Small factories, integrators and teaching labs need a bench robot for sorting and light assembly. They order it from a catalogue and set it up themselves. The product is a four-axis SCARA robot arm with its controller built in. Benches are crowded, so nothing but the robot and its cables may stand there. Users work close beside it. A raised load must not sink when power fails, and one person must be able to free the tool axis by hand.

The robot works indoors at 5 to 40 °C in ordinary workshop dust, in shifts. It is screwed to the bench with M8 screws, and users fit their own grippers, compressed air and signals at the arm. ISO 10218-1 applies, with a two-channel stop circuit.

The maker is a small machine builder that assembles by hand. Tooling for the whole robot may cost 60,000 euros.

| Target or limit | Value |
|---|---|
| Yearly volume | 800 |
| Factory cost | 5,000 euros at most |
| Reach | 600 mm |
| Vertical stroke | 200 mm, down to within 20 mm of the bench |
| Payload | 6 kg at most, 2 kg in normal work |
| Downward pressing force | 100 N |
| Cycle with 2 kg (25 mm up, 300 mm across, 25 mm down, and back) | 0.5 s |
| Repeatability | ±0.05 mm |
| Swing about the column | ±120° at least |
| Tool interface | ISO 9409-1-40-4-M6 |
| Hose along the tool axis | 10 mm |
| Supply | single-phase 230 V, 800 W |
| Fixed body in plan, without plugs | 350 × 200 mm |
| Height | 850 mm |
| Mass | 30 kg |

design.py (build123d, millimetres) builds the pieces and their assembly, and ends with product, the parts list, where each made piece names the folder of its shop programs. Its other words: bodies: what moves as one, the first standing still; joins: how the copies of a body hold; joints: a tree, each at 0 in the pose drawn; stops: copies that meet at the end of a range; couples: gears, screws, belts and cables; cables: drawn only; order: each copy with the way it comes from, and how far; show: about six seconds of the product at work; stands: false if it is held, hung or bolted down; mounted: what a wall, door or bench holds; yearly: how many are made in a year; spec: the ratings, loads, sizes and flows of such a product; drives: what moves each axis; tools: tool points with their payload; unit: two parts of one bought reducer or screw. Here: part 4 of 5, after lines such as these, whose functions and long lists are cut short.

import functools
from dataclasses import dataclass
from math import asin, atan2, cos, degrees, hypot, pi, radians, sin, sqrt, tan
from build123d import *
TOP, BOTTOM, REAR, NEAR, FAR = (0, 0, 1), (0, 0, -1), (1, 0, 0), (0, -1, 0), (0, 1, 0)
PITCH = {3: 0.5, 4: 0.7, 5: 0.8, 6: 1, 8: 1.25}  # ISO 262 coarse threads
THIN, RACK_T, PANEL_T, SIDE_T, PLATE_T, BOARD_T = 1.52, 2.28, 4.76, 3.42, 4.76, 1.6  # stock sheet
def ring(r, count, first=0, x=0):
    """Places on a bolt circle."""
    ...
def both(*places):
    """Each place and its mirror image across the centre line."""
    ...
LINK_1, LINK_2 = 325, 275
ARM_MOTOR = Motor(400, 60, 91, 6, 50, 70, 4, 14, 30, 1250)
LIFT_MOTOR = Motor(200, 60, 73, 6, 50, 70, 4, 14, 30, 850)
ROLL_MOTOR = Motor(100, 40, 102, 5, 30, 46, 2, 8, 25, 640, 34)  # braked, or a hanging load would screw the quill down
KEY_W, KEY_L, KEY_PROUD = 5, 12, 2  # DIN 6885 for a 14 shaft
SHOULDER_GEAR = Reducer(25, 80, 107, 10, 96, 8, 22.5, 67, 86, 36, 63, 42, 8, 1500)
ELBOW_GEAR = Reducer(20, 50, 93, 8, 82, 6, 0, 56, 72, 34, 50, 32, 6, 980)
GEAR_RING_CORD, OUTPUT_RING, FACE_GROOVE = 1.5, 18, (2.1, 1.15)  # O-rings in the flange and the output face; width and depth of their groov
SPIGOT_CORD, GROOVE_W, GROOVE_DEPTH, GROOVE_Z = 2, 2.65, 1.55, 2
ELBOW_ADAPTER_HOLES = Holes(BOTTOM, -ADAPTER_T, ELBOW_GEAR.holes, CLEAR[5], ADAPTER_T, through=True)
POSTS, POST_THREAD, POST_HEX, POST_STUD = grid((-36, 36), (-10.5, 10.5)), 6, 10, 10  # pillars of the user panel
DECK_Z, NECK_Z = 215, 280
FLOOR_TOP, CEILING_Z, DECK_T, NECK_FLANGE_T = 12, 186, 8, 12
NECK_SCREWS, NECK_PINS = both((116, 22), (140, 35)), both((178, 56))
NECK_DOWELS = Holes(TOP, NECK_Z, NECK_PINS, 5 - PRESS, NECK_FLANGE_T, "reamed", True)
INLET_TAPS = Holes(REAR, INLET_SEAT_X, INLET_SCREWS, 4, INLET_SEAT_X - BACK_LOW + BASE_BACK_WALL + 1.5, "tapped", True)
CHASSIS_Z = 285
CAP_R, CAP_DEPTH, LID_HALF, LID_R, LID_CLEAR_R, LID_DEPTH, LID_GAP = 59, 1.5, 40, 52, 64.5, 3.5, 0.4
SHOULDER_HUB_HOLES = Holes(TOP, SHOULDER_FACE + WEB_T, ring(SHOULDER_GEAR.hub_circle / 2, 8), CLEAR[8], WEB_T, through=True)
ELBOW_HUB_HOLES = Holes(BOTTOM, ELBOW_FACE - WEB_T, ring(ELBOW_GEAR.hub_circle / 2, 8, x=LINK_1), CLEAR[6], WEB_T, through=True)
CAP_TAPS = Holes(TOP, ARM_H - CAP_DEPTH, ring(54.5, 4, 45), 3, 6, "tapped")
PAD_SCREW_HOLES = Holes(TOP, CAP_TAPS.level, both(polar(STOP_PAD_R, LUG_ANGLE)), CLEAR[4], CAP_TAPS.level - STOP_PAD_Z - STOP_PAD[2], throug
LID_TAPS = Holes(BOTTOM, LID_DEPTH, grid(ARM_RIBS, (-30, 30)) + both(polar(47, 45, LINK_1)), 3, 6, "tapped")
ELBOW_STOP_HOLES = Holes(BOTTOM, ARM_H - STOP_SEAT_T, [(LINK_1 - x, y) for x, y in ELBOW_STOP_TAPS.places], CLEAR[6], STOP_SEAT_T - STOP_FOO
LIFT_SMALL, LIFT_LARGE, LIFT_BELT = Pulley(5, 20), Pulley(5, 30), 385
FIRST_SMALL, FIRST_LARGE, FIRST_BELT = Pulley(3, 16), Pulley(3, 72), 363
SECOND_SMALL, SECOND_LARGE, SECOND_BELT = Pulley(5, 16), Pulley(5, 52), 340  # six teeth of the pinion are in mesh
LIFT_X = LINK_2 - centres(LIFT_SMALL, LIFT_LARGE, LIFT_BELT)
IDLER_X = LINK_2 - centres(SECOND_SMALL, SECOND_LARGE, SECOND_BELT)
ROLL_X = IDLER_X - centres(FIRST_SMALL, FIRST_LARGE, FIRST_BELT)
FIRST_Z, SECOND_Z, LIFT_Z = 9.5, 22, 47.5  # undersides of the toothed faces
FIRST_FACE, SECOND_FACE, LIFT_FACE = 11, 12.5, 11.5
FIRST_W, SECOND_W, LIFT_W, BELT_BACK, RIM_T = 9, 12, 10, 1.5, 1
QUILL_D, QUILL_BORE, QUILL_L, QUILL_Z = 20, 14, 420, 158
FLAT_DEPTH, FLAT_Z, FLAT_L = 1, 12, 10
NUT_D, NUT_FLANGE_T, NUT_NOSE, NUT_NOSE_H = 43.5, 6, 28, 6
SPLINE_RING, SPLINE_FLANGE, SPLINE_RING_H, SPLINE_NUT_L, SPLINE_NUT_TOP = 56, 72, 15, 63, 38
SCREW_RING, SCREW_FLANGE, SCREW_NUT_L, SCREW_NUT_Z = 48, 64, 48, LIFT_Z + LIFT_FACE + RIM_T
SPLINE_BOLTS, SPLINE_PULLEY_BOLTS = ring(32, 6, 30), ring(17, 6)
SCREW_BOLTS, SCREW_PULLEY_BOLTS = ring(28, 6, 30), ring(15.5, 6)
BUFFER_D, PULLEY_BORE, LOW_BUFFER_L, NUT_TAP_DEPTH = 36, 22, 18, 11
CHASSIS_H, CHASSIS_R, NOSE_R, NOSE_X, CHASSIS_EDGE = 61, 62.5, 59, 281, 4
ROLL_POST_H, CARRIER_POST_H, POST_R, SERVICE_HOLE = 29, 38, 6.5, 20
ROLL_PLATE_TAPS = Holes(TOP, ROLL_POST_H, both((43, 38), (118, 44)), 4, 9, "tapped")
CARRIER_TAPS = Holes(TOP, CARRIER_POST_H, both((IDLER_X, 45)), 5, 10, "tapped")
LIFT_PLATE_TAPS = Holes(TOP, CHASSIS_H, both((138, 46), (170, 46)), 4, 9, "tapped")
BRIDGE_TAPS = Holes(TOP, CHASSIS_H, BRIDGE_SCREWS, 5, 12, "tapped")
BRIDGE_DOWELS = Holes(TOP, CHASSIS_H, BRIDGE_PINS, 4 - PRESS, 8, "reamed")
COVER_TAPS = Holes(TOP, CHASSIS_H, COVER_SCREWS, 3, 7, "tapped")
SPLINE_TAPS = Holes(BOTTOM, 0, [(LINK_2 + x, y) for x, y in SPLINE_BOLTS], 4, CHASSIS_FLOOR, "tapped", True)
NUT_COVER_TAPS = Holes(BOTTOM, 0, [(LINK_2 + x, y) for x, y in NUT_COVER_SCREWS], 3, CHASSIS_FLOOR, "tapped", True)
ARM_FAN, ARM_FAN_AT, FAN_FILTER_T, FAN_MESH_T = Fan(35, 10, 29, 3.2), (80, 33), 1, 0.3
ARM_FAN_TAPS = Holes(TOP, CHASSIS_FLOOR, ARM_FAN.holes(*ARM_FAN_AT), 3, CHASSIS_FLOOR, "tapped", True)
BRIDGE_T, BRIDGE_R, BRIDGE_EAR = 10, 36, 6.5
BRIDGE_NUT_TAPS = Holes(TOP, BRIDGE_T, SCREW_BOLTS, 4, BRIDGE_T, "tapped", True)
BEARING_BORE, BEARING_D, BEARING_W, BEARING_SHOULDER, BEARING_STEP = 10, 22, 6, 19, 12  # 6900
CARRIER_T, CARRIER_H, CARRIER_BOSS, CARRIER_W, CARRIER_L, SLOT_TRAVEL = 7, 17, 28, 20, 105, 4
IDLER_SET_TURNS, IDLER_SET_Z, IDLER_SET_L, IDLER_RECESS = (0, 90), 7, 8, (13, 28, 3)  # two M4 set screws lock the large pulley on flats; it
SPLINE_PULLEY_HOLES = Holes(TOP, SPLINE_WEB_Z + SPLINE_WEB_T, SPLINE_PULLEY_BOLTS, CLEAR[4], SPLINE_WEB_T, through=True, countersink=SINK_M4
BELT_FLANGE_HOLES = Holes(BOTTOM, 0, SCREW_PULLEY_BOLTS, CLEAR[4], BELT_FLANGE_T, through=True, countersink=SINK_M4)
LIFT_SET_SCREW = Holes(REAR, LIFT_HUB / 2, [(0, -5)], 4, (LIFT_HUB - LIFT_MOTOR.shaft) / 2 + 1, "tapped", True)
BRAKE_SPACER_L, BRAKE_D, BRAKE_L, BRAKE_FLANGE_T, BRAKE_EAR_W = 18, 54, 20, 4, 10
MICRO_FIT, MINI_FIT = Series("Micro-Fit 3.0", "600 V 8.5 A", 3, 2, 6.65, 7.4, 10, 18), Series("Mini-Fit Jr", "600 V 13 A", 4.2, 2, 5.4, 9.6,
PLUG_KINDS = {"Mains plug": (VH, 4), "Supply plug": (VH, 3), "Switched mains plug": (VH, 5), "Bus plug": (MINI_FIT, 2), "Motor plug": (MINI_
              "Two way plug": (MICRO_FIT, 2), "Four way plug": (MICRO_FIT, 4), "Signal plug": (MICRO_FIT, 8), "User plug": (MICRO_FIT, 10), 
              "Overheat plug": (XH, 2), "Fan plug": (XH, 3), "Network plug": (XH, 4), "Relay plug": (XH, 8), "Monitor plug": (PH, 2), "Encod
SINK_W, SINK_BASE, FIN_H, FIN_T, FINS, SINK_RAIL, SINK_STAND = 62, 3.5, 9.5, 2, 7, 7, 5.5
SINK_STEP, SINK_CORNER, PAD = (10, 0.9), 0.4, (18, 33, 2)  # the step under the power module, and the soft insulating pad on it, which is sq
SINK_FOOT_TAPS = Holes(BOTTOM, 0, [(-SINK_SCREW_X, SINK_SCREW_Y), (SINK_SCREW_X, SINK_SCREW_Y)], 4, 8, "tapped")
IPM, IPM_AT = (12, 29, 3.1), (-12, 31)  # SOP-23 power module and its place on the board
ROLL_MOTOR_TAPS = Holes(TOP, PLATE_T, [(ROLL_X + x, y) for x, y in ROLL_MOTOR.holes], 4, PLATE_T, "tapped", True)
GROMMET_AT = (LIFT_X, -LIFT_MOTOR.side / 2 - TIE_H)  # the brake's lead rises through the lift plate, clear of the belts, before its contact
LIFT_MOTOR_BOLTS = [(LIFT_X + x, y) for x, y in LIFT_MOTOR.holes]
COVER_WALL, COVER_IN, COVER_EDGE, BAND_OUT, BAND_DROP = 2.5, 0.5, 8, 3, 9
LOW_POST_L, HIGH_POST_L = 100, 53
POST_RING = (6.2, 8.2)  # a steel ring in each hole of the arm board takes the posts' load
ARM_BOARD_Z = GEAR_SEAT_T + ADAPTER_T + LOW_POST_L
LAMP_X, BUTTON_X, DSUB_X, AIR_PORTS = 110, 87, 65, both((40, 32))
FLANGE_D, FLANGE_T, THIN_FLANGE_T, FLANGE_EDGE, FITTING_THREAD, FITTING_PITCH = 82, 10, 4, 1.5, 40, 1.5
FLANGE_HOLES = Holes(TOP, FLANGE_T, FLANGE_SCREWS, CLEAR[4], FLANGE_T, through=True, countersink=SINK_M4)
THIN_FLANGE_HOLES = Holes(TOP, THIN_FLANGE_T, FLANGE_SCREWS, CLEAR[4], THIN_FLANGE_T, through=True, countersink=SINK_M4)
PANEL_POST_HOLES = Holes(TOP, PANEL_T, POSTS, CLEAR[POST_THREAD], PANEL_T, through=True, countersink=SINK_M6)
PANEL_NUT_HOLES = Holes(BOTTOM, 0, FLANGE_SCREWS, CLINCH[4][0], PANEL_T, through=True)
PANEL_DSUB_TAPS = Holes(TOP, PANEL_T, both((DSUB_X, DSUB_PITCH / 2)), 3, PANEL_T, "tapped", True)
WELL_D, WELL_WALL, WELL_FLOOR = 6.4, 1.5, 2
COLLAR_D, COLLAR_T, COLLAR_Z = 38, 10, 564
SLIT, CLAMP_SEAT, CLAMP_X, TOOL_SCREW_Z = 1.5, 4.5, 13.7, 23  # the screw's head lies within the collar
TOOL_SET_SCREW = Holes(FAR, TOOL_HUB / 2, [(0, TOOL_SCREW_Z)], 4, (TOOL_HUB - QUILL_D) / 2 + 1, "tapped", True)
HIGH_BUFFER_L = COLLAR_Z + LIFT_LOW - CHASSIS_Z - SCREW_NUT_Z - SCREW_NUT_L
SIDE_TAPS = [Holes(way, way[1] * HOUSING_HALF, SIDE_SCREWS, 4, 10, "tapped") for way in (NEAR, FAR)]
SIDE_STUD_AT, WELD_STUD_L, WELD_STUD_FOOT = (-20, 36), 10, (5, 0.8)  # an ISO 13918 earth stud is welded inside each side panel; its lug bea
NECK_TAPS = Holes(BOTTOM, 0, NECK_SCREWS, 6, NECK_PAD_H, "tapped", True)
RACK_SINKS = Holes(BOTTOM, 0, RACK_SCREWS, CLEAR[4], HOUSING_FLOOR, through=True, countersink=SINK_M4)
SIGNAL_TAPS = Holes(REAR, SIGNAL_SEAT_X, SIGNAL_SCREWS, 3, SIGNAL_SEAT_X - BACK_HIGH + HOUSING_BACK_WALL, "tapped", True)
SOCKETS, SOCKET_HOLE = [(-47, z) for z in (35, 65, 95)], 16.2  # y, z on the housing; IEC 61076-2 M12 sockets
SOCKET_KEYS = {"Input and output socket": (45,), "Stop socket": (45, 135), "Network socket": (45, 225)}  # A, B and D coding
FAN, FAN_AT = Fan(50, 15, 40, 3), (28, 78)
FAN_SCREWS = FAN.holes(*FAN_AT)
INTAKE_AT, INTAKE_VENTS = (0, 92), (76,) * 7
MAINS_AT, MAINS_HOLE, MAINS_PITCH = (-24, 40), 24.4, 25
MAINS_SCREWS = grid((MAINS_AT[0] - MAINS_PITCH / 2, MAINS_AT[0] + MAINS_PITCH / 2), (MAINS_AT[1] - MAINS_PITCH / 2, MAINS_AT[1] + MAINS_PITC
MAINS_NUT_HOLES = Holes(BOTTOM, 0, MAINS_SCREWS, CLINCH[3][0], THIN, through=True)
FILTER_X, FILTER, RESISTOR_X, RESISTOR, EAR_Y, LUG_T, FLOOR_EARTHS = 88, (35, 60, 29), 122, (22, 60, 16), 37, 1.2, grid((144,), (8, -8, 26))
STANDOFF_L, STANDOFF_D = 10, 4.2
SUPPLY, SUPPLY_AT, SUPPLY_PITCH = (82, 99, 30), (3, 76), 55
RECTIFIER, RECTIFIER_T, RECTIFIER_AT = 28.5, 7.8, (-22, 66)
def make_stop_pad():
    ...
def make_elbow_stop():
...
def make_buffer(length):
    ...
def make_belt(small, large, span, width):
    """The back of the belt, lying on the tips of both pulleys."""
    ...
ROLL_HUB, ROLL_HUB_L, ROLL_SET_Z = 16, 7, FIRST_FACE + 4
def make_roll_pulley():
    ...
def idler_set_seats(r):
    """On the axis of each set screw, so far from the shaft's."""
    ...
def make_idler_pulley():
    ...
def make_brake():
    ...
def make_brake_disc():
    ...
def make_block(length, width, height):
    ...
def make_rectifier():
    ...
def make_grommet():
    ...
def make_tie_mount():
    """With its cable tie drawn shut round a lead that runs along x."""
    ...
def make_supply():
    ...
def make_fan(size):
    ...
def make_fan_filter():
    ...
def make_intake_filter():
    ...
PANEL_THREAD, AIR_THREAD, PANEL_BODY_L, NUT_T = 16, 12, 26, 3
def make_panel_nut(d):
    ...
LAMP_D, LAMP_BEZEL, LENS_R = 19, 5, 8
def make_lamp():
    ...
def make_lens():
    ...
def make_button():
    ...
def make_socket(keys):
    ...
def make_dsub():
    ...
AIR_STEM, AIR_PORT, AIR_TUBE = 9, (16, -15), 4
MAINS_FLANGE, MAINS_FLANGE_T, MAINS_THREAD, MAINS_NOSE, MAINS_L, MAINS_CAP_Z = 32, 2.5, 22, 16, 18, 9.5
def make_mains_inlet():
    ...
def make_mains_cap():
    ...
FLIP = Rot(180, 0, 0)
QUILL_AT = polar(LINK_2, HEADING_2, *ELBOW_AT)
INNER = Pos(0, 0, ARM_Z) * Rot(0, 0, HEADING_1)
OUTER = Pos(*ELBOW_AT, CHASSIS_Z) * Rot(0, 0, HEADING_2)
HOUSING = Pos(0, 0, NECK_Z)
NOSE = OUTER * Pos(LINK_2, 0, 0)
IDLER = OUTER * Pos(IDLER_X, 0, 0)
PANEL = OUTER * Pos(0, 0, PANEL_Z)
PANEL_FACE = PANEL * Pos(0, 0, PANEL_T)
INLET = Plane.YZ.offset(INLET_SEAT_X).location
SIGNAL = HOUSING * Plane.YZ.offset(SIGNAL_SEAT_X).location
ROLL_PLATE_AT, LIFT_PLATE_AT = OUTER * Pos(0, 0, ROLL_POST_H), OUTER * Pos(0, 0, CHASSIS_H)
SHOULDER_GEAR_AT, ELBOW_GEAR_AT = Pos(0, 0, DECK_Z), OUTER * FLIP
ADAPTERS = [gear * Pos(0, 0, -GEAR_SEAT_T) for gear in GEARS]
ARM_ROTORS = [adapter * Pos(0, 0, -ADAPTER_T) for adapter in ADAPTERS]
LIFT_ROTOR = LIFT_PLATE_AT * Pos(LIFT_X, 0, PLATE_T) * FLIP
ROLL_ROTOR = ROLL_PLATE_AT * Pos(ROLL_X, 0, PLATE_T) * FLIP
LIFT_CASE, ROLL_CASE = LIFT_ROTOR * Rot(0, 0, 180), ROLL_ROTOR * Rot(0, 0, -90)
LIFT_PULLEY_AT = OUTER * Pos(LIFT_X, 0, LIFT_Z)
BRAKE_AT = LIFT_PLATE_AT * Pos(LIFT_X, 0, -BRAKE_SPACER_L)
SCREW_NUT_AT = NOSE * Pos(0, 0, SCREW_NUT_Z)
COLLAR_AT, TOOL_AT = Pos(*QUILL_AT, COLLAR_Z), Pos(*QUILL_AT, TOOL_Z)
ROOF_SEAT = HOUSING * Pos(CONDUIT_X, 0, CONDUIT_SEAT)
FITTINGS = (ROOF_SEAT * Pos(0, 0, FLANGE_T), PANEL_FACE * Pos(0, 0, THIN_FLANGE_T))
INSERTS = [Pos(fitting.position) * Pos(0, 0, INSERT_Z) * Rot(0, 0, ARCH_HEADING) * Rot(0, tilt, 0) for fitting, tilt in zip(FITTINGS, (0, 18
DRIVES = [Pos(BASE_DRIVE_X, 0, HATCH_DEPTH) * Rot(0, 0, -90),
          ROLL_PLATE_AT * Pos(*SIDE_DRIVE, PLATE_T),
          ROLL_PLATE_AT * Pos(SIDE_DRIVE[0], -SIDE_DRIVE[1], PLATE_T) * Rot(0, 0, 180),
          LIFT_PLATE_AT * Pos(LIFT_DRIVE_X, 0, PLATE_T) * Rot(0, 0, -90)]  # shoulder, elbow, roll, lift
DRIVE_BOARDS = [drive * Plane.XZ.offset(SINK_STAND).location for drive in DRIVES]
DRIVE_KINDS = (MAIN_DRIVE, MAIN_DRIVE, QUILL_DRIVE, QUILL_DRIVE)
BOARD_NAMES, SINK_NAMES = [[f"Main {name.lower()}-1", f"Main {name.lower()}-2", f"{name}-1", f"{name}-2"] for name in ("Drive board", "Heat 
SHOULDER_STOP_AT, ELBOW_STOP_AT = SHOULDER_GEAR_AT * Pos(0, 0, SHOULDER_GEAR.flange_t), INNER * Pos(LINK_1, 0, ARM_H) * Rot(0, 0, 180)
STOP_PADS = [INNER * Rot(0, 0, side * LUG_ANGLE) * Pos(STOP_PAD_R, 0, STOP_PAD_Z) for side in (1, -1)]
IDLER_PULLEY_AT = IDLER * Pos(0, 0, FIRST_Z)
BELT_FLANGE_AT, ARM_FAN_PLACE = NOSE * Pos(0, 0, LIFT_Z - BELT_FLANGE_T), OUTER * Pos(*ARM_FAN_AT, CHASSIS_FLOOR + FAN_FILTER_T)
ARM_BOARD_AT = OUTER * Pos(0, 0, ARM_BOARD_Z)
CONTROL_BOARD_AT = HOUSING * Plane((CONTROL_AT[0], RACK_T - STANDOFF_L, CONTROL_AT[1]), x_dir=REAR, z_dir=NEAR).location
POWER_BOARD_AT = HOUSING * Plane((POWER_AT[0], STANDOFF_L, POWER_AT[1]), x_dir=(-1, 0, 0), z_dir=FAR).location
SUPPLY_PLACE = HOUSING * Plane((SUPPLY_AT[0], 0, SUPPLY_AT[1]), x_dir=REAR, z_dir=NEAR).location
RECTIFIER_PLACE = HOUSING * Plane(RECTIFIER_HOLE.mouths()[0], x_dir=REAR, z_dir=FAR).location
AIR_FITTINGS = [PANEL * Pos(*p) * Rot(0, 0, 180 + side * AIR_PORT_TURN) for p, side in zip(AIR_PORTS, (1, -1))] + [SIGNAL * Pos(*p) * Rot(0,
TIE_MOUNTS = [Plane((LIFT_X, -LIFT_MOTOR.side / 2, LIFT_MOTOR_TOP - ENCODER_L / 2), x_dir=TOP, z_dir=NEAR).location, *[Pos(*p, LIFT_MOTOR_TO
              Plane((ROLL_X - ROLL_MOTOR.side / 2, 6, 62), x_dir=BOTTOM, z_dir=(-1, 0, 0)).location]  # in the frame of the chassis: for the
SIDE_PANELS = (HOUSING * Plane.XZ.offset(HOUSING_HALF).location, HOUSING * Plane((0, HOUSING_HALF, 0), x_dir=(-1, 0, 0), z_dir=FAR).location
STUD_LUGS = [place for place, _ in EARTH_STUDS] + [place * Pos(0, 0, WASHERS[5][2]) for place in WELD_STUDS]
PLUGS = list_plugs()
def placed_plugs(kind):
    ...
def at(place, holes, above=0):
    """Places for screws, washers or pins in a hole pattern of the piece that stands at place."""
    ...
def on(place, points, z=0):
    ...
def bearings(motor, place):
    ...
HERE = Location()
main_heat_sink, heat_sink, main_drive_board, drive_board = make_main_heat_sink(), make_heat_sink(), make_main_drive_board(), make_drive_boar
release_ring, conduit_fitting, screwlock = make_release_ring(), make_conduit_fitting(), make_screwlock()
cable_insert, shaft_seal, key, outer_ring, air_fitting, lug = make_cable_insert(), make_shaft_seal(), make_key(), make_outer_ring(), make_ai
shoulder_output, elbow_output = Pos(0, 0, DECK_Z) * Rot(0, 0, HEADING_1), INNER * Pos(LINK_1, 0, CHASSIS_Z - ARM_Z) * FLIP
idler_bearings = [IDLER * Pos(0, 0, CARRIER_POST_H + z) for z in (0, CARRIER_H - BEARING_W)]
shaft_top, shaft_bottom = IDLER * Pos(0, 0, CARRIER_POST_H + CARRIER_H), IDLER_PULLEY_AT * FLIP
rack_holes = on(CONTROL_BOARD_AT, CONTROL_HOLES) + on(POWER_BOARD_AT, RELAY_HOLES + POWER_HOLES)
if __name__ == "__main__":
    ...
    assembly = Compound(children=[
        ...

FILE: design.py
        *[p * Pos(0, 0, LUG_T) * make_nut() for p in STUD_LUGS],  # Earth nut
        INLET * make_inlet_panel(),  # Inlet panel-1
        *[p * make_button_screw(4, 8) for p in at(HERE, INLET_TAPS, THIN)],  # Inlet panel screw
        INLET * Pos(*MAINS_AT, THIN) * make_mains_inlet(),  # Mains inlet-1
        INLET * Pos(*MAINS_AT, THIN + MAINS_CAP_Z) * make_mains_cap(),  # Mains cap-1
        INLET * Pos(*INTAKE_AT) * FLIP * make_intake_filter(),  # Intake filter-1
        *[p * make_clinch_nut(3) for p in at(INLET, MAINS_NUT_HOLES)],  # Mains inlet nut
        *[p * make_button_screw(3, 6) for p in on(INLET, MAINS_SCREWS, THIN + MAINS_FLANGE_T)],  # Mains inlet screw

        INNER * make_inner_arm(),  # Inner arm-1
        *[p * make_stop_pad() for p in STOP_PADS],  # Stop pad
        *[p * make_sunk_screw(25) for p in at(INNER, PAD_SCREW_HOLES)],  # Stop pad screw
        *[p * make_cap_screw(8, 20) for p in at(INNER, SHOULDER_HUB_HOLES)],  # Shoulder hub screw
        INNER * Pos(0, 0, CAP_TAPS.level) * make_shoulder_cap(),  # Shoulder cap-1
        *[p * make_button_screw(3, 6) for p in at(INNER, CAP_TAPS, THIN)],  # Cap screw
        ELBOW_STOP_AT * make_elbow_stop(),  # Elbow stop-1
        ELBOW_STOP_AT * make_elbow_bumper(),  # Elbow bumper-1
        *[p * make_cap_screw(6, 16) for p in at(INNER, ELBOW_STOP_HOLES, -ELBOW_STOP_HOLES.counterbore[1])],  # Elbow stop screw
        *[p * make_cap_screw(6, 20) for p in at(INNER, ELBOW_HUB_HOLES)],  # Elbow hub screw
        INNER * Pos(0, 0, LID_DEPTH - THIN) * make_arm_lid(),  # Arm lid-1
        *[p * make_button_screw(3, 6) for p in at(INNER, LID_TAPS, THIN)],  # Lid screw

        OUTER * make_chassis(),  # Chassis-1
        ARM_FAN_PLACE * Pos(0, 0, -FAN_FILTER_T) * make_fan_filter(),  # Fan filter-1
        ARM_FAN_PLACE * make_fan(ARM_FAN),  # Arm fan-1
        *[p * make_cap_screw(3, 16) for p in at(OUTER, ARM_FAN_TAPS, FAN_FILTER_T + ARM_FAN.t)],  # Arm fan screw
        ELBOW_GEAR_AT * make_circular_spline(ELBOW_GEAR, 5),  # Elbow circular spline-1
        ELBOW_GEAR_AT * make_crossed_rollers(ELBOW_GEAR),  # Elbow crossed rollers-1
        elbow_output * make_flexspline(ELBOW_GEAR),  # Elbow flexspline-1
        ELBOW_GEAR_AT * make_wave_generator(ELBOW_GEAR),  # Elbow wave generator-1
        ELBOW_GEAR_AT * Pos(0, 0, 0.6) * make_o_ring(gear_ring(ELBOW_GEAR), GEAR_RING_CORD),  # Elbow face ring-1
        *[p * make_cap_screw(5, 30) for p in at(ADAPTERS[1], ELBOW_ADAPTER_HOLES)],  # Elbow gear screw
        NOSE * make_spline_ring(),  # Spline nut ring-1
        Pos(*QUILL_AT, CHASSIS_Z) * make_spline_nut(),  # Spline nut-1
        *[p * make_button_screw(4, 12) for p in at(OUTER, SPLINE_TAPS, NUT_FLANGE_T)],  # Spline ring screw
        Pos(*QUILL_AT, CHASSIS_Z + SECOND_Z) * make_spline_pulley(),  # Spline pulley-1
        *[p * make_sunk_screw(12) for p in at(Pos(*QUILL_AT, CHASSIS_Z + SECOND_Z), SPLINE_PULLEY_HOLES)],  # Spline pulley screw
        NOSE * Pos(0, 0, SPLINE_NUT_TOP - SPLINE_NUT_L) * FLIP * make_buffer(LOW_BUFFER_L),  # Lower buffer-1
        IDLER * Pos(0, 0, CARRIER_POST_H) * make_carrier(),  # Carrier-1
        *[p * outer_ring for p in idler_bearings],  # Bearing outer ring
        *[p * make_sleeve(BEARING_BORE, 13.8, BEARING_W) for p in idler_bearings],  # Bearing inner ring
        idler_bearings[0] * Pos(0, 0, BEARING_W) * make_sleeve(BEARING_BORE + 0.1, BEARING_STEP + 1, CARRIER_H - 2 * BEARING_W),  # Bearing spacer-1
        IDLER * Pos(0, 0, SECOND_Z) * make_countershaft(),  # Countershaft-1
        IDLER_PULLEY_AT * make_idler_pulley(),  # Countershaft pulley-1
        *[IDLER_PULLEY_AT * p * make_set_screw(4, IDLER_SET_L) for p in idler_set_seats(SHAFT_FLAT + IDLER_SET_L)],  # Countershaft set screw
        shaft_top * make_sleeve(*END_WASHER),  # End washer-1
        shaft_top * Pos(0, 0, END_WASHER[2]) * make_button_screw(4, 8),  # End screw-1
        shaft_bottom * make_sleeve(*PULLEY_WASHER),  # Pulley washer-1
        shaft_bottom * Pos(0, 0, PULLEY_WASHER[2]) * make_cap_screw(5, 10),  # Pulley screw-1
        *[p * make_sleeve(*WASHERS[5]) for p in at(OUTER, CARRIER_TAPS, CARRIER_T)],  # Carrier washer
        *[p * make_cap_screw(5, 16) for p in at(OUTER, CARRIER_TAPS, CARRIER_T + WASHERS[5][2])],  # Carrier screw
        IDLER * Pos(0, 0, SECOND_Z + (SECOND_FACE - SECOND_W) / 2) * make_belt(SECOND_SMALL, SECOND_LARGE, LINK_2 - IDLER_X, SECOND_W),  # Second roll belt-1
        OUTER * Pos(ROLL_X, 0, FIRST_Z + (FIRST_FACE - FIRST_W) / 2) * make_belt(FIRST_SMALL, FIRST_LARGE, IDLER_X - ROLL_X, FIRST_W),  # First roll belt-1
        ROLL_PLATE_AT * make_roll_plate(),  # Roll plate-1
        ROLL_CASE * make_motor_case(ROLL_MOTOR),  # Roll motor case-1
        ROLL_CASE * make_motor_stator(ROLL_MOTOR),  # Roll motor stator-1
        ROLL_ROTOR * make_motor_rotor(ROLL_MOTOR),  # Roll motor rotor-1
        *[p * make_motor_bearing(ROLL_MOTOR) for p in bearings(ROLL_MOTOR, ROLL_CASE)],  # Roll motor bearing
        ROLL_CASE * make_motor_brake(ROLL_MOTOR),  # Roll motor brake-1
        ROLL_CASE * make_encoder(ROLL_MOTOR),  # Roll motor encoder-1
        *[p * make_cap_screw(4, 10) for p in at(ROLL_PLATE_AT, ROLL_MOTOR_TAPS, ROLL_MOTOR.flange)],  # Roll motor screw
        OUTER * Pos(ROLL_X, 0, FIRST_Z) * make_roll_pulley(),  # Roll motor pulley-1
        OUTER * Pos(ROLL_X, 0, FIRST_Z + ROLL_SET_Z) * Plane.YZ.offset(ROLL_MOTOR.shaft / 2 + 3.5).location * make_set_screw(3, 4),  # Roll set screw-1
        *[p * make_sleeve(*WASHERS[4]) for holes in (ROLL_PLATE_TAPS, LIFT_PLATE_TAPS) for p in at(OUTER, holes, PLATE_T)],  # Plate washer
        *[p * make_cap_screw(4, 12) for holes in (ROLL_PLATE_TAPS, LIFT_PLATE_TAPS) for p in at(OUTER, holes, PLATE_T + WASHERS[4][2])],  # Plate screw
        *[p * make_dowel(4, 16) for p in at(OUTER, BRIDGE_DOWELS, -BRIDGE_DOWELS.depth)],  # Bridge dowel
        NOSE * Pos(0, 0, CHASSIS_H) * make_bridge(),  # Bridge-1
        *[p * make_cap_screw(5, 20) for p in at(OUTER, BRIDGE_TAPS, BRIDGE_T)],  # Bridge screw

        Pos(*QUILL_AT, QUILL_Z) * make_quill(),  # Quill-1
        SCREW_NUT_AT * make_screw_ring(),  # Screw nut ring-1
        SCREW_NUT_AT * make_screw_nut(),  # Screw nut-1
        *[p * make_cap_screw(4, 12) for p in at(NOSE * Pos(0, 0, CHASSIS_H), BRIDGE_NUT_TAPS, NUT_FLANGE_T)],  # Screw ring screw
        NOSE * Pos(0, 0, LIFT_Z) * make_screw_pulley(),  # Screw pulley-1
        BELT_FLANGE_AT * make_belt_flange(),  # Belt flange-1
        *[p * make_sunk_screw(25) for p in at(BELT_FLANGE_AT, BELT_FLANGE_HOLES)],  # Screw pulley screw
        SCREW_NUT_AT * Pos(0, 0, SCREW_NUT_L) * make_buffer(HIGH_BUFFER_L),  # Upper buffer-1
        LIFT_PLATE_AT * make_lift_plate(),  # Lift plate-1
        LIFT_PLATE_AT * Pos(*GROMMET_AT) * make_grommet(),  # Grommet-1
        *[OUTER * p * make_tie_mount() for p in TIE_MOUNTS],  # Tie mount
        LIFT_CASE * make_motor_case(LIFT_MOTOR),  # Lift motor case-1
        LIFT_CASE * make_motor_stator(LIFT_MOTOR),  # Lift motor stator-1
        LIFT_ROTOR * make_motor_rotor(LIFT_MOTOR),  # Lift motor rotor-1
        *[p * make_motor_bearing(LIFT_MOTOR) for p in bearings(LIFT_MOTOR, LIFT_CASE)],  # Lift motor bearing
        LIFT_CASE * make_encoder(LIFT_MOTOR),  # Lift motor encoder-1
        *[p * make_cap_screw(4, 16) for p in on(LIFT_PLATE_AT, LIFT_MOTOR_BOLTS, PLATE_T + LIFT_MOTOR.flange)],  # Lift motor screw
        LIFT_PULLEY_AT * make_lift_pulley(),  # Lift motor pulley-1
        at(LIFT_PULLEY_AT, LIFT_SET_SCREW)[0] * make_set_screw(4, 5),  # Lift set screw-1
        *[p * make_spacer(4, 7, BRAKE_SPACER_L) for p in on(BRAKE_AT, LIFT_MOTOR.holes)],  # Brake spacer
        BRAKE_AT * make_brake(),  # Brake-1
        BRAKE_AT * make_brake_disc(),  # Brake disc-1
        *[p * FLIP * make_cap_screw(4, 10) for p in on(BRAKE_AT, LIFT_MOTOR.holes, -BRAKE_FLANGE_T)],  # Brake screw
        LIFT_PULLEY_AT * Pos(0, 0, (LIFT_FACE - LIFT_W) / 2) * make_belt(LIFT_SMALL, LIFT_LARGE, LINK_2 - LIFT_X, LIFT_W),  # Lift belt-1

        *[p * main_heat_sink for p in DRIVES[:2]],  # Main heat sink
        *[p * heat_sink for p in DRIVES[2:]],  # Heat sink
        *[p * make_sunk_screw(10) for drive in DRIVES for p in at(drive, SINK_FOOT_TAPS, PLATE_T)],  # Heat sink screw
        *[p * main_drive_board for p in DRIVE_BOARDS[:2]],  # Main drive board
        *[p * drive_board for p in DRIVE_BOARDS[2:]],  # Drive board
        *[p * Pos(*IPM_AT, -IPM[2]) * make_block(*IPM) for p in DRIVE_BOARDS],  # Power module
        *[p * Pos(*IPM_AT, SINK_STEP[1] - SINK_STAND) * make_block(*PAD) for p in DRIVE_BOARDS],  # Thermal pad
        *[p * make_button_screw(3, 6) for place, drive in zip(DRIVES, DRIVE_KINDS) for p in at(place, drive.taps, BOARD_T)],  # Drive board screw
        *placed_plugs("Mains plug"),  # Mains plug
        *placed_plugs("Supply plug"),  # Supply plug
        *placed_plugs("Switched mains plug"),  # Switched mains plug
        *placed_plugs("Bus plug"),  # Bus plug
        *placed_plugs("Motor plug"),  # Motor plug
        *placed_plugs("Resistor plug"),  # Resistor plug
        *placed_plugs("Rectifier plug"),  # Rectifier plug
        *placed_plugs("Two way plug"),  # Two way plug
        *placed_plugs("Four way plug"),  # Four way plug
        *placed_plugs("Signal plug"),  # Signal plug
        *placed_plugs("User plug"),  # User plug
        *placed_plugs("Input and output plug"),  # Input and output plug
        *placed_plugs("Overheat plug"),  # Overheat plug
        *placed_plugs("Fan plug"),  # Fan plug
        *placed_plugs("Network plug"),  # Network plug
        *placed_plugs("Relay plug"),  # Relay plug
        *placed_plugs("Monitor plug"),  # Monitor plug
        *placed_plugs("Encoder plug"),  # Encoder plug
        *[p * make_spacer(POST_THREAD, POST_HEX, LOW_POST_L, POST_STUD) for p in on(OUTER, POSTS, ARM_BOARD_Z - LOW_POST_L)],  # Lower post
        ARM_BOARD_AT * make_arm_board(),  # Arm board-1
        *[p * make_sleeve(*POST_RING, BOARD_T) for p in on(ARM_BOARD_AT, POSTS)],  # Post ring
        *[p * make_spacer(POST_THREAD, POST_HEX, HIGH_POST_L, POST_STUD) for p in on(ARM_BOARD_AT, POSTS, BOARD_T)],  # Upper post
        OUTER * Pos(0, 0, CHASSIS_H) * make_cover(),  # Cover-1
        *[p * make_button_screw(3, 8) for p in at(OUTER, COVER_TAPS, COVER_WALL)],  # Cover screw
        NOSE * make_nut_cover(),  # Nut cover-1
        *[p * make_cap_screw(3, 8) for p in at(OUTER, NUT_COVER_TAPS, WELL_FLOOR)],  # Nut cover screw
        PANEL * make_user_panel(),  # User panel-1
        *[p * make_sunk_screw(16, POST_THREAD) for p in at(PANEL, PANEL_POST_HOLES)],  # User panel screw
        PANEL_FACE * Pos(LAMP_X, 0, 0) * make_lamp(),  # Lamp-1
        PANEL_FACE * Pos(LAMP_X, 0, LAMP_BEZEL) * make_lens(),  # Lamp lens-1
        PANEL_FACE * Pos(BUTTON_X, 0, 0) * make_button(),  # Brake button-1
        *[p * make_panel_nut(PANEL_THREAD) for p in on(PANEL, [(LAMP_X, 0), (BUTTON_X, 0)], -NUT_T) + on(SIGNAL, SOCKETS, -NUT_T)],  # Panel nut
        PANEL_FACE * Pos(DSUB_X, 0, 0) * make_dsub(),  # User socket-1
        *[p * screwlock for p in at(PANEL, PANEL_DSUB_TAPS, 1)],  # Screwlock
        *[p * air_fitting for p in AIR_FITTINGS],  # Air fitting
        *[p * release_ring for p in AIR_FITTINGS],  # Release ring
        *[p * Pos(0, 0, t) * make_panel_nut(AIR_THREAD) for p, t in zip(AIR_FITTINGS, (PANEL_T, PANEL_T, THIN, THIN))],  # Air nut
        COLLAR_AT * make_stop_collar(),  # Stop collar-1
        COLLAR_AT * Pos(0, 0, COLLAR_T) * Rot(0, 0, 90) * make_circlip(),  # Circlip-1
        TOOL_AT * make_tool_flange(),  # Tool flange-1
        *[p * Plane.XZ.offset(CLAMP_SEAT).location * make_cap_screw(4, 12) for p in (COLLAR_AT * Pos(CLAMP_X, 0, COLLAR_T / 2), TOOL_AT * Pos(CLAMP_X, 0, TOOL_SCREW_Z))],  # Clamp screw
        at(TOOL_AT, TOOL_SET_SCREW, -FLAT_DEPTH)[0] * make_set_screw(4, 8),  # Tool set screw-1

        HOUSING * make_housing(),  # Housing-1
        *[p * make_dowel(5, 16) for p in at(HERE, NECK_DOWELS, -NECK_DOWELS.depth)],  # Neck dowel
        *[p * make_sleeve(*WASHERS[6]) for p in on(Pos(0, 0, NECK_Z - NECK_FLANGE_T - WASHERS[6][2]), NECK_SCREWS)],  # Neck washer
        *[p * make_cap_screw(6, 25) for p in at(HOUSING, NECK_TAPS, NECK_FLANGE_T + WASHERS[6][2])],  # Neck screw
        HOUSING * make_rack(),  # Rack-1
        *[p * make_clinch_nut(4) for p in at(HOUSING, RACK_NUT_HOLES)],  # Rack nut
        *[p * make_sunk_screw(12) for p in at(HOUSING, RACK_SINKS)],  # Rack screw
        *[p * Pos(0, 0, -STANDOFF_L) * make_sleeve(3, STANDOFF_D, STANDOFF_L) for p in rack_holes],  # Standoff
        SUPPLY_PLACE * make_supply(),  # Logic supply-1
        *[p * FLIP * make_button_screw(3, 6) for p in on(SUPPLY_PLACE, both((0, SUPPLY_PITCH / 2)), -RACK_T)],  # Supply screw
        RECTIFIER_PLACE * make_rectifier(),  # Rectifier-1
        RECTIFIER_PLACE * Pos(0, 0, -RACK_T) * make_clinch_stud(4, 15),  # Rectifier stud-1
        RECTIFIER_PLACE * Pos(0, 0, RECTIFIER_T) * make_nut(),  # Rectifier nut-1
        CONTROL_BOARD_AT * make_control_board(),  # Control board-1
        POWER_BOARD_AT * make_relay_board(),  # Relay board-1
        POWER_BOARD_AT * make_power_board(),  # Power board-1
        *[p * Pos(0, 0, BOARD_T) * make_button_screw(3, 6) for p in rack_holes],  # Board screw
        SIGNAL * make_signal_panel(),  # Signal panel-1
        *[p * make_button_screw(3, 6) for p in at(HOUSING, SIGNAL_TAPS, THIN)],  # Signal panel screw
        SIGNAL * Pos(*SOCKETS[0], THIN) * make_socket(SOCKET_KEYS["Input and output socket"]),  # Input and output socket-1
        SIGNAL * Pos(*SOCKETS[1], THIN) * make_socket(SOCKET_KEYS["Stop socket"]),  # Stop socket-1
        SIGNAL * Pos(*SOCKETS[2], THIN) * make_socket(SOCKET_KEYS["Network socket"]),  # Network socket-1
        SIGNAL * Pos(*FAN_AT, -FAN.t) * make_fan(FAN),  # Fan-1
        *[p * make_button_screw(3, 8) for p in on(SIGNAL, FAN_SCREWS, THIN)],  # Fan screw
        ROOF_SEAT * make_housing_flange(),  # Housing flange-1
        *[p * make_sunk_screw(16) for p in at(ROOF_SEAT, FLANGE_HOLES)],  # Housing flange screw
        PANEL_FACE * make_arm_flange(),  # Arm flange-1
        *[p * make_clinch_nut(4) for p in at(PANEL, PANEL_NUT_HOLES)],  # Arm flange nut
        *[p * make_sunk_screw(12) for p in at(PANEL_FACE, THIN_FLANGE_HOLES)],  # Arm flange screw
        *[p * conduit_fitting for p in FITTINGS],  # Conduit fitting
        *[p * cable_insert for p in INSERTS],  # Cable insert
        SIDE_PANELS[0] * make_near_panel(),  # Near side panel-1
        SIDE_PANELS[1] * make_far_panel(),  # Far side panel-1
        *[p * make_sunk_screw(12) for holes in SIDE_TAPS for p in at(HOUSING, holes, SIDE_T)],  # Side panel screw
    ])


# ---------------------------------------------------------------- the product
def point(place, x=0, y=0, z=0):
    return [round(v, 3) for v in (place * Pos(x, y, z)).position]


def way(place, x=0, y=0, z=1):
    return [round(b - a, 5) for a, b in zip(place.position, (place * Pos(x, y, z)).position)]


def copies(name, count, first=1):
    return [f"{name}-{k}" for k in range(first, first + count)]


def made(folder, material, finish, **more):
    return {"folder": folder, "material": material, "finish": finish, **more}


def bought(name, grams, finish, material, **more):
    return {"bought": name, "grams": round(grams, 1), "finish": finish, "material": material, **more}


def threads(d, places, z0, z1, male=False, pitch=None):
    return [{"male": male, "d": d, "pitch": pitch or PITCH[d], "from": [x, y, z0], "to": [x, y, z1]} for x, y in places]


CENTRE = [(0, 0)]
CAST, BAR, SHEET, STEEL, ABS = "aluminium A356", "aluminium 6061-T6", "aluminium 5052-H32", "steel DC01", "PC-ABS V0"
WHITE, METAL, HARD_STEEL = "white paint", "aluminium", "bearing steel 100Cr6"
MOTOR_BRAKE_GRAMS = 220


def motor_pieces(name, motor):
    unit = f"AC servo motor {motor.watts} W 230 V 3000 rpm (6000 at most), {motor.side} mm flange, with 17-bit absolute encoder" + (" and holding brake 24 V 7 W 0.32 N m" if motor.brake else "")
    grams = motor.grams - (MOTOR_BRAKE_GRAMS if motor.brake else 0)
    brake = {f"{name} motor brake": bought(unit, MOTOR_BRAKE_GRAMS, "black paint", "steel")} if motor.brake else {}
    end = {"threads": threads(5, CENTRE, motor.shaft_length, motor.shaft_length - 10)} if motor.shaft > 10 else {}
    return {f"{name} motor case": bought(unit, 0.31 * grams, "black paint", "aluminium"),
            f"{name} motor stator": bought(unit, 0.33 * grams, "copper", "electrical steel"),
            f"{name} motor rotor": bought(unit, 0.24 * grams, "steel", "steel C45", **end),
            f"{name} motor bearing": bought(unit, 0.025 * grams, "steel", HARD_STEEL),
            f"{name} motor encoder": bought(unit, 0.07 * grams, "dark grey plastic", "PBT-GF30 V0"), **brake}


def gear_pieces(name, gear, tapped):
    unit = f"high-torque strain wave reducer size {gear.size}, {gear.ratio}:1, with crossed roller bearing"
    flange = {"threads": threads(5, gear.holes, 0, gear.flange_t)} if tapped else {}
    return {f"{name} circular spline": bought(unit, 0.52 * gear.grams, "steel", "alloy steel 42CrMo4", **flange),
            f"{name} crossed rollers": bought(unit, 0.04 * gear.grams, "steel", HARD_STEEL),
            f"{name} flexspline": bought(unit, 0.27 * gear.grams, "steel", "alloy steel 42CrMo4", threads=threads(gear.hub_thread, ring(gear.hub_circle / 2, 8), gear.length, gear.length - 11)),
            f"{name} wave generator": bought(unit, 0.17 * gear.grams, "steel", HARD_STEEL),
            f"{name} face ring": {"bought": f"ORING {gear_ring(gear)}x{GEAR_RING_CORD}"},
            f"{name} spigot ring": {"bought": f"ORING {gear.pilot - 2 * SPIGOT_CORD}x{SPIGOT_CORD}"}}


# Screws in the arms, motors and reducers, and all set screws, go in with medium threadlocker.
STANDARD = {
    "ISO4762 M3x8": ["Nut cover screw"], "ISO4762 M3x16": ["Arm fan screw"],
    "ISO4762 M4x10": ["Roll motor screw", "Brake screw"], "ISO4762 M4x12": ["Arm motor screw", "Plate screw", "Screw ring screw", "Clamp screw"],
    "ISO4762 M4x16": ["Lift motor screw"], "ISO4762 M5x10": ["Pulley screw"], "ISO4762 M5x12": ["Generator screw"],
    "ISO4762 M5x16": ["Carrier screw"], "ISO4762 M5x20": ["Bridge screw"], "ISO4762 M5x30": ["Elbow gear screw"],
    "ISO4762 M5x35": ["Shoulder gear screw"], "ISO4762 M6x16": ["Top plate screw", "Elbow stop screw"], "ISO4762 M6x20": ["Elbow hub screw"], "ISO4762 M8x20": ["Shoulder hub screw"],
    "ISO7380 M3x6": ["Mains inlet screw", "Cap screw", "Lid screw", "Drive board screw", "Supply screw", "Board screw", "Signal panel screw"],
    "ISO7380 M3x8": ["Cover screw", "Fan screw"], "ISO7380 M4x6": ["Ear screw", "Earth screw"], "ISO7380 M4x8": ["Inlet panel screw", "End screw"], "ISO7380 M4x12": ["Spline ring screw"],
    "ISO10642 M4x10": ["Heat sink screw"], "ISO10642 M4x12": ["Floor screw", "Rack screw", "Spline pulley screw", "Side panel screw", "Arm flange screw"], "ISO10642 M4x16": ["Housing flange screw"],
    "ISO10642 M4x25": ["Screw pulley screw", "Stop pad screw"], "ISO10642 M6x16": ["User panel screw"],
    "ISO4026 M3x4": ["Roll set screw"], "ISO4026 M4x5": ["Lift set screw"], "ISO4026 M4x8": ["Tool set screw", "Countershaft set screw"],
    "ISO2338 4x16": ["Bridge dowel"], "ISO2338 5x16": ["Seat dowel", "Neck dowel"], f"ORING {OUTPUT_RING}x{GEAR_RING_CORD}": ["Output ring"],
    "ISO7089 M4": ["Plate washer"], "ISO7089 M5": ["Generator washer", "Carrier washer", "Stud washer"],
    "BEARING 6900": ["Bearing outer ring", "Bearing inner ring"], "STANDOFF M3x10": ["Standoff"], "CLINCH M3": ["Mains inlet nut"], "CLINCH M4": ["Rack nut", "Arm flange nut"],
    "STUD M4x10": ["Earth stud"], "STUD M4x15": ["Rectifier stud"], "ISO4032 M4": ["Rectifier nut", "Earth nut"],
}
OUTSIDE = ("Top plate screw", "Side panel screw", "Signal panel screw", "Inlet panel screw", "Mains inlet screw", "Fan screw", "Cover screw", "Nut cover screw",
           "User panel screw", "Clamp screw", "Cap screw", "Lid screw")  # these are stainless A2
SCREW_SET = "ball screw spline shaft 20 x 20 x 420, hollow, with rotary ball screw nut and support bearing"
SPLINE_SET = "rotary ball spline nut 20 with support bearing"  # comes matched to the shaft, on a dummy sleeve that keeps its balls in; listed apart
BRAKE = "spring-applied brake 24 V 7 W 0.6 N m, 54 across, with four ears on a 70 circle"
LAMP, AIR = "dome signal lamp 24 V green, 16 mm", "push-in bulkhead elbow for 4 mm air tube"
NECK_SCREW = "socket screw M6 x 25 with captive washer, ISO 10644"
URETHANE = "dark grey rubber", "TPU"
PIECES = {
    "Base": made("base", CAST, WHITE), "Top plate": made("top_plate", BAR, WHITE), "Housing": made("housing", CAST, WHITE),
    "Inner arm": made("inner_arm", CAST, WHITE), "Chassis": made("chassis", CAST, WHITE),
    "Cover": made("cover", ABS, "white plastic"), "Nut cover": made("nut_cover", ABS, "white plastic"),
    "Near side panel": made("near_panel", SHEET, WHITE), "Far side panel": made("far_panel", SHEET, WHITE),
    "Floor plate": made("floor_plate", SHEET, METAL), "Inlet panel": made("inlet_panel", STEEL, WHITE), "Signal panel": made("signal_panel", STEEL, WHITE),
    "Shoulder cap": made("shoulder_cap", SHEET, WHITE), "Arm lid": made("arm_lid", SHEET, WHITE), "User panel": made("user_panel", SHEET, WHITE),
    "Shoulder adapter": made("shoulder_adapter", BAR, METAL), "Elbow adapter": made("elbow_adapter", BAR, METAL),
    "Shoulder stop": made("shoulder_stop", "steel C45", "blackened steel"), "Elbow stop": made("elbow_stop", "steel C45", "light grey paint"),
    "Stop pad": made("stop_pad", "PA6", "white plastic"), "Elbow bumper": made("elbow_bumper", "rubber", "light grey rubber"),  # cured urethane of 70 Shore D
    "Bridge": made("bridge", BAR, METAL), "Carrier": made("carrier", BAR, METAL), "Countershaft": made("countershaft", "steel C45", "blackened steel"),
    "Spline pulley": made("spline_pulley", BAR, METAL), "Screw pulley": made("screw_pulley", BAR, METAL), "Lift motor pulley": made("lift_pulley", "aluminium 7075-T6", METAL),
    "Roll plate": made("roll_plate", SHEET, METAL), "Lift plate": made("lift_plate", SHEET, METAL), "Belt flange": made("belt_flange", SHEET, METAL),
    "Stop collar": made("stop_collar", "stainless steel 303", "stainless steel"), "Tool flange": made("tool_flange", "stainless steel 303", "stainless steel"),
    "Housing flange": made("housing_flange", BAR, "black paint", threads=threads(FITTING_THREAD, CENTRE, FLANGE_T, 0, pitch=FITTING_PITCH)),
    "Arm flange": made("arm_flange", BAR, "black paint", threads=threads(FITTING_THREAD, CENTRE, THIN_FLANGE_T, THIN_FLANGE_T - FLANGE_T, pitch=FITTING_PITCH)),
    "Main heat sink": made("main_heat_sink", "aluminium 6063-T6", METAL), "Heat sink": made("heat_sink", "aluminium 6063-T6", METAL), "Rack": made("rack", SHEET, METAL),
    "Main drive board": made("main_drive_board", "FR4", "green plastic"), "Drive board": made("drive_board", "FR4", "green plastic"), "Arm board": made("arm_board", "FR4", "green plastic"),
    "Control board": made("control_board", "FR4", "green plastic"), "Relay board": made("relay_board", "FR4", "green plastic"), "Power board": made("power_board", "FR4", "green plastic"),
    **motor_pieces("Arm", ARM_MOTOR), **motor_pieces("Lift", LIFT_MOTOR), **motor_pieces("Roll", ROLL_MOTOR),
    **gear_pieces("Shoulder", SHOULDER_GEAR, False), **gear_pieces("Elbow", ELBOW_GEAR, True),
    "Shaft seal": bought("rotary shaft seal DIN 3760 A 14 x 25 x 7", 4, "black rubber", "rubber NBR"),
    "Key": bought("parallel key DIN 6885 B 5 x 5 x 12", 2.4, "steel", "steel C45"),
    "Quill": bought(SCREW_SET, 510, "steel", "hardened shaft steel"),
    "Screw nut": bought(SCREW_SET, 330, "steel", HARD_STEEL, threads=threads(4, SCREW_PULLEY_BOLTS, 0, NUT_TAP_DEPTH)),
    "Screw nut ring": bought(SCREW_SET, 100, "steel", HARD_STEEL),
    "Spline nut": bought(SPLINE_SET, 480, "steel", HARD_STEEL, threads=threads(4, SPLINE_PULLEY_BOLTS, SPLINE_NUT_TOP, SPLINE_NUT_TOP - NUT_TAP_DEPTH)),
    "Spline nut ring": bought(SPLINE_SET, 220, "steel", HARD_STEEL),
    "Lower buffer": bought(f"urethane stop sleeve 36 x 21 x {LOW_BUFFER_L}", 13, *URETHANE),
    "Upper buffer": bought(f"urethane stop sleeve 36 x 21 x {HIGH_BUFFER_L:.0f}", 18, *URETHANE),
    "Circlip": bought("circlip DIN 471 20 x 1.2", 1.5, "blackened steel", "spring steel", flexible=True),
    "Neck screw": bought(NECK_SCREW, 8, "zinc steel", "steel", threads=threads(6, CENTRE, 0, -25, True)), "Neck washer": bought(NECK_SCREW, 1, "zinc steel", "steel"),
    "Screwlock": bought("D-sub screwlock post, 4-40 UNC inside, M3 stud", 1, "nickel", "brass", threads=threads(3, CENTRE, 0, -LOCK_STUD, True) + threads(LOCK_THREAD[0], CENTRE, LOCK_H, 1, pitch=LOCK_THREAD[1])),
    "First roll belt": bought(f"high-power toothed belt HTD {FIRST_BELT}-3M-{FIRST_W}, glass cord", 9, "black rubber", "rubber CR"),
    "Second roll belt": bought(f"high-power toothed belt HTD {SECOND_BELT}-5M-{SECOND_W}, glass cord", 16, "black rubber", "rubber CR"),
    "Lift belt": bought(f"toothed belt HTD {LIFT_BELT}-5M-{LIFT_W}", 15, "black rubber", "rubber CR"),
    "Roll motor pulley": bought("timing pulley 16-3M-09, bore 8, flanged", 7, METAL, "aluminium",
                                threads=[{"male": False, "d": 3, "pitch": PITCH[3], "from": [ROLL_HUB / 2, 0, ROLL_SET_Z], "to": [ROLL_MOTOR.shaft / 2, 0, ROLL_SET_Z]}]),
    "Countershaft pulley": bought("timing pulley 72-3M-09 with hub and one flange, bore 10 H7, two M4 holes at 90 deg", 90, METAL, "aluminium",
                                  threads=[{"male": False, "d": 4, "pitch": PITCH[4], "from": point(outer), "to": point(inner)} for outer, inner in zip(idler_set_seats(FIRST_LARGE.r - 2), idler_set_seats(BEARING_BORE / 2))]),
    "Bearing spacer": bought("spacer sleeve 10 x 13 x 5", 2, "steel", "steel"),
    "End washer": bought("large washer ISO 7093 M4", 0.8, "zinc steel", "steel"), "Pulley washer": bought("thick washer DIN 7349 M5", 2.4, "zinc steel", "steel"),
    "Brake": bought(BRAKE, 290, "zinc steel", "steel"), "Brake disc": bought(BRAKE, 10, "dark grey plastic", "phenolic laminate"),
    "Brake spacer": bought("hexagon spacer M4 x 18, tapped through", 4, "zinc steel", "steel", threads=threads(4, CENTRE, 0, BRAKE_SPACER_L)),
    **{name: bought(f"hexagon spacer M6 x {length}, male and female", 0.235 * length, METAL, "aluminium",
                    threads=threads(POST_THREAD, CENTRE, 0, -POST_STUD, True) + threads(POST_THREAD, CENTRE, length, length - 2 * POST_THREAD))
       for name, length in (("Lower post", LOW_POST_L), ("Upper post", HIGH_POST_L))},
    "Post ring": bought("spacer ring 6.2 x 8.2 x 1.6", 0.3, "zinc steel", "steel"),
    "Power module": bought("three-phase IGBT power module 600 V 6 A (12 A peak), SOP 29 x 12", 3, "black plastic", "epoxy"),
    "Thermal pad": bought("self-adhesive insulating thermal gap pad 33 x 18 x 2, 6 W/mK, 30 Shore 00", 3.5, "light blue rubber", "silicone"),
    **{kind: bought(f"{series.name} header with keyed plug, {ways} ways, {series.rating}", 0.075 * series.pitch**2 * ways, "black plastic" if series is MICRO_FIT else "white plastic", "PA6-GF30 V0")
       for kind, (series, ways) in PLUG_KINDS.items()},
    "Line filter": bought("mains line filter 250 V 10 A", 85, "zinc steel", "steel"),
    "Braking resistor": bought("braking resistor 100 ohm 50 W in an aluminium case, with thermal cut-out at 150 C", 45, "gold anodised aluminium", "aluminium"),
    "Rectifier": bought("bridge rectifier 1000 V 25 A, 28.5 mm square, with tabs", 20, "black plastic", "epoxy"),
    "Earth lug": bought("angled crimp ring terminal M4", 1, "tin", "copper"),
    "Weld stud": bought(f"weld stud ISO 13918 PS M4 x {WELD_STUD_L}", 0.4, METAL, SHEET, threads=threads(4, CENTRE, WELD_STUD_FOOT[1], WELD_STUD_L, True)),
    "Grommet": bought("push-in grommet with a barb, for a 6.4 hole in 4.8 plate", 0.4, "black rubber", "rubber NBR"),
    "Tie mount": bought("self-adhesive tie mount 12.5 x 12.5 with 2.5 mm cable tie, both for 105 C", 0.7, "white plastic", "PA6"),
    "Mains inlet": bought("circular mains inlet 250 V 16 A, 3 poles, square flange", 45, "nickel", "zinc", threads=threads(MAINS_THREAD, CENTRE, MAINS_NOSE, MAINS_CAP_Z, True, 1)),
    "Mains cap": bought("dust cap M22 x 1 on a cord", 6, "black plastic", "PA6", threads=threads(MAINS_THREAD, CENTRE, 0, 7.5, pitch=1)),
    "Logic supply": bought("enclosed power supply 230 V to 24 V 50 W", 230, METAL, "aluminium", threads=threads(3, both((0, SUPPLY_PITCH / 2)), 0, 5)),
    "Fan": bought("fan 24 V 2 W, 50 x 50 x 15", 30, "black plastic", "PBT-GF30 V0", threads=threads(3, FAN.holes(), FAN.t, 0)),
    "Arm fan": bought("fan 24 V 1.5 W, 35 x 35 x 10", 12, "black plastic", "PBT-GF30 V0"),
    "Fan filter": bought("dust filter for a 35 mm fan, fine wire mesh in a frame", 2, "stainless steel", "stainless steel 304"),
    "Intake filter": bought("dust filter 82 x 46 x 1, fine wire mesh in a frame", 6, "stainless steel", "stainless steel 304"),
    "Lamp": bought(LAMP, 9, "black plastic", "PA6", threads=threads(PANEL_THREAD, CENTRE, 0, -10, True, 1)), "Lamp lens": bought(LAMP, 1, "#19e019 plastic", "PC"),
    "Brake button": bought("momentary push button 24 V 2 A, 16 mm", 14, "stainless steel", "stainless steel 304", threads=threads(PANEL_THREAD, CENTRE, 0, -10, True, 1)),
    **{name: bought(f"M12 panel socket, {coding}, M16 x 1 mounting thread", 18, "nickel", "brass", threads=threads(PANEL_THREAD, CENTRE, 0, -10, True, 1))
       for name, coding in zip(SOCKET_KEYS, ("A-coded, 12 poles", "B-coded, 5 poles", "D-coded, 4 poles"))},
    "Panel nut": bought("panel nut M16 x 1", 3, "nickel", "brass", threads=threads(PANEL_THREAD, CENTRE, 0, NUT_T, pitch=1)),
    "User socket": bought("D-sub socket, 15 ways, with hood", 14, "nickel", "steel"),
    "Air fitting": bought(AIR, 16, "nickel", "brass", threads=threads(AIR_THREAD, CENTRE, 0, AIR_STEM, True, 1)), "Release ring": bought(AIR, 0.3, "#7fb0e0 plastic", "acetal (POM)"),
    "Air nut": bought("panel nut M12 x 1", 1.4, "nickel", "brass", threads=threads(AIR_THREAD, CENTRE, 0, NUT_T, pitch=1)),
    "Conduit fitting": bought("swivel fitting M40 x 1.5 for conduit of nominal size 36", 55, "black plastic", "PA6", threads=threads(FITTING_THREAD, CENTRE, 0, 1 - FLANGE_T, True, FITTING_PITCH)),  # its swivel is drawn as one piece
    "Cable insert": bought("slit six-hole sealing insert for an M40 fitting", 8, "black rubber", "rubber NBR"),
    **{name: {"bought": standard, **({"finish": "stainless steel"} if name in OUTSIDE else {})} for standard, names in STANDARD.items() for name in names},
}


def plugs_on(board):
    return [name for (owner, _), (name, _, _) in PLUGS.items() if owner == board]


def motor_fixed(name, k=1):
    return [f"{name} motor {part}-{k}" for part in ("case", "stator", "encoder", "brake") if f"{name} motor {part}" in PIECES] + copies(f"{name} motor bearing", 2, 2 * k - 1)

def motor_whole(name, k=1):
    return motor_fixed(name, k) + [f"{name} motor rotor-{k}"]


def gear_whole(name):
    return [f"{name} {part}-1" for part in ("circular spline", "crossed rollers", "flexspline", "wave generator")]


def drive_module(k):
    board = BOARD_NAMES[k - 1]
    return [SINK_NAMES[k - 1], board, f"Power module-{k}", f"Thermal pad-{k}"] + copies("Drive board screw", 4, 4 * k - 3) + copies("Heat sink screw", 2, 2 * k - 1) + plugs_on(board)


BODIES = {
    "base": ["Base-1"],
    "shoulder rotor": ["Arm motor rotor-1", "Key-1", "Shoulder wave generator-1", "Generator washer-1", "Generator screw-1"],
    "inner arm": ["Inner arm-1", "Shoulder flexspline-1", "Elbow flexspline-1", *copies("Output ring", 2), "Shoulder cap-1", *copies("Stop pad", 2), *copies("Stop pad screw", 2), "Elbow stop-1", "Elbow bumper-1", "Arm lid-1", *copies("Shoulder hub screw", 8),
                  *copies("Elbow hub screw", 8), *copies("Cap screw", 4), *copies("Elbow stop screw", 2), *copies("Lid screw", 6)],
    "outer arm": ["Chassis-1", "Fan filter-1", "Arm fan-1", *copies("Arm fan screw", 4),
                  "Elbow circular spline-1", "Elbow crossed rollers-1", "Elbow face ring-1", "Elbow spigot ring-1", "Elbow adapter-1", "Shaft seal-2",
                  *copies("Elbow gear screw", 6), *motor_fixed("Arm", 2), *copies("Arm motor screw", 4, 5), "Spline nut ring-1", *copies("Spline ring screw", 6),
                  "Carrier-1", *copies("Bearing outer ring", 2), *copies("Carrier washer", 2), *copies("Carrier screw", 2), "First roll belt-1", "Second roll belt-1", "Lift belt-1",
                  "Roll plate-1", *motor_fixed("Roll"), *copies("Roll motor screw", 2), *copies("Plate washer", 8), *copies("Plate screw", 8),
                  "Bridge-1", *copies("Bridge dowel", 2), *copies("Bridge screw", 4), "Screw nut ring-1", *copies("Screw ring screw", 6),
                  "Lift plate-1", "Grommet-1", *copies("Tie mount", 4), *motor_fixed("Lift"), *copies("Lift motor screw", 4), *copies("Brake spacer", 4), "Brake-1", *copies("Brake screw", 4),
                  *drive_module(2), *drive_module(3), *drive_module(4), *copies("Lower post", 4), *copies("Post ring", 4), *copies("Upper post", 4), "Arm board-1", *plugs_on("Arm board-1"),
                  "Cover-1", *copies("Cover screw", 4), "Nut cover-1", *copies("Nut cover screw", 4), "User panel-1", *copies("User panel screw", 4),
                  "Lamp-1", "Lamp lens-1", "Brake button-1", *copies("Panel nut", 2), "User socket-1", *copies("Screwlock", 2),
                  *copies("Air fitting", 2), *copies("Release ring", 2), *copies("Air nut", 2), "Arm flange-1", *copies("Arm flange screw", 4), "Conduit fitting-2", "Cable insert-2",
                  *copies("Arm flange nut", 4), *copies("Earth lug", 2, 4), *copies("Earth screw", 2, 4), "Earth stud-3", "Earth lug-8", "Earth nut-3"],
    "elbow rotor": ["Arm motor rotor-2", "Key-2", "Elbow wave generator-1", "Generator washer-2", "Generator screw-2"],
    "spline nut": ["Spline nut-1", "Spline pulley-1", *copies("Spline pulley screw", 6), "Lower buffer-1"],
    "quill": ["Quill-1", "Stop collar-1", "Circlip-1", "Tool flange-1", *copies("Clamp screw", 2), "Tool set screw-1"],
    "screw nut": ["Screw nut-1", "Screw pulley-1", "Belt flange-1", *copies("Screw pulley screw", 6), "Upper buffer-1"],
    "lift rotor": ["Lift motor rotor-1", "Key-3", "Lift motor pulley-1", "Lift set screw-1", "Brake disc-1"],
    "countershaft": ["Countershaft-1", "Countershaft pulley-1", "Bearing spacer-1", *copies("Bearing inner ring", 2), *copies("Countershaft set screw", 2),
                     "End washer-1", "End screw-1", "Pulley washer-1", "Pulley screw-1"],
    "roll rotor": ["Roll motor rotor-1", "Roll motor pulley-1", "Roll set screw-1"],
}

JOINS = [
    *[[pin, "Base-1", "press"] for pin in copies("Seat dowel", 2) + copies("Neck dowel", 2)],
    *[[pin, "Chassis-1", "press"] for pin in copies("Bridge dowel", 2)],
    ["Elbow bumper-1", "Elbow stop-1", "glue"], ["Intake filter-1", "Inlet panel-1", "glue"],
    ["Shaft seal-1", "Shoulder adapter-1", "press"], ["Shaft seal-2", "Elbow adapter-1", "press"],
    *[[f"Bearing outer ring-{k}", "Carrier-1", "press"] for k in (1, 2)],
    ["Lower buffer-1", "Spline nut-1", "press"], ["Upper buffer-1", "Screw nut-1", "press"],
    *[[f"Cable insert-{k}", f"Conduit fitting-{k}", "press"] for k in (1, 2)],
    ["Stop collar-1", "Quill-1", "clamp"], ["Tool flange-1", "Quill-1", "clamp"],
    *[[name, "Rack-1", "press"] for name in copies("Standoff", 12) + copies("Rack nut", 3) + copies("Earth stud", 2) + copies("Earth stud", 3, 5) + ["Rectifier stud-1"]],
    *[[name, "User panel-1", "press"] for name in copies("Arm flange nut", 4) + ["Earth stud-3"]],
    *[[name, "Inlet panel-1", "press"] for name in copies("Mains inlet nut", 4) + ["Earth stud-4"]],
    ["Earth stud-8", "Signal panel-1", "press"], ["Weld stud-1", "Near side panel-1", "weld"], ["Weld stud-2", "Far side panel-1", "weld"],
    *[[module, board, "solder"] for module, board in zip(copies("Power module", 4), BOARD_NAMES)],
    *[[f"Thermal pad-{k}", f"Power module-{k}", "glue"] for k in (1, 2, 3, 4)],
    *[[mount, "Lift motor encoder-1", "glue"] for mount in copies("Tie mount", 3)], ["Tie mount-4", "Roll motor case-1", "glue"],
    *[[name, board, "solder"] for (board, _), (name, _, _) in PLUGS.items()],
]


def put(names, side=TOP, travel=40):
    return {"put": [names] if isinstance(names, str) else names, "from": list(side), "travel": travel}


def start(names):
    return {"put": [names] if isinstance(names, str) else names}


def laid(name, how="wound"):  # belts are endless and are looped over open pulleys, O-rings and the circlip are stretched on
    return {"put": [name], "in_place": how}


def group(name, *steps):
    return {"group": name, "steps": list(steps)}


def board_steps(board, place):
    return [start(board), put(plugs_on(board), way(place), 20)]


def drive_steps(k):
    """Builds one drive module on the bench."""
    out, back = way(DRIVE_BOARDS[k - 1]), way(DRIVE_BOARDS[k - 1], z=-1)
    return group(f"drive {k}", *board_steps(BOARD_NAMES[k - 1], DRIVE_BOARDS[k - 1]), put(f"Power module-{k}", back, 10), put(f"Thermal pad-{k}", back, 10),
                 put(SINK_NAMES[k - 1], back, 20), put(copies("Drive board screw", 4, 4 * k - 3), out, 15))


def motor_steps(name, k, toward):
    """Seals an adapter, and screws its keyed motor to it."""
    away = [-v for v in toward]
    return group(f"{name.lower()} motor", start(motor_whole("Arm", k)),
                 group(f"{name.lower()} adapter", start(f"{name} adapter-1"), put(f"Shaft seal-{k}", toward, 20), laid(f"{name} spigot ring-1", "opened")),
                 put(f"@{name.lower()} adapter", toward, 50), put(copies("Arm motor screw", 4, 4 * k - 3), away, 100),
                 {"put": [f"Key-{k}"], "path": [way(ARM_ROTORS[k - 1], -KEY_W, 0, 0), way(ARM_ROTORS[k - 1], z=30)]})


FRONT, ALONG = (-1, 0, 0), way(OUTER, 1, 0, 0)
ORDER = [
    start("Base-1"), put(copies("Seat dowel", 2) + copies("Neck dowel", 2), TOP, 20),
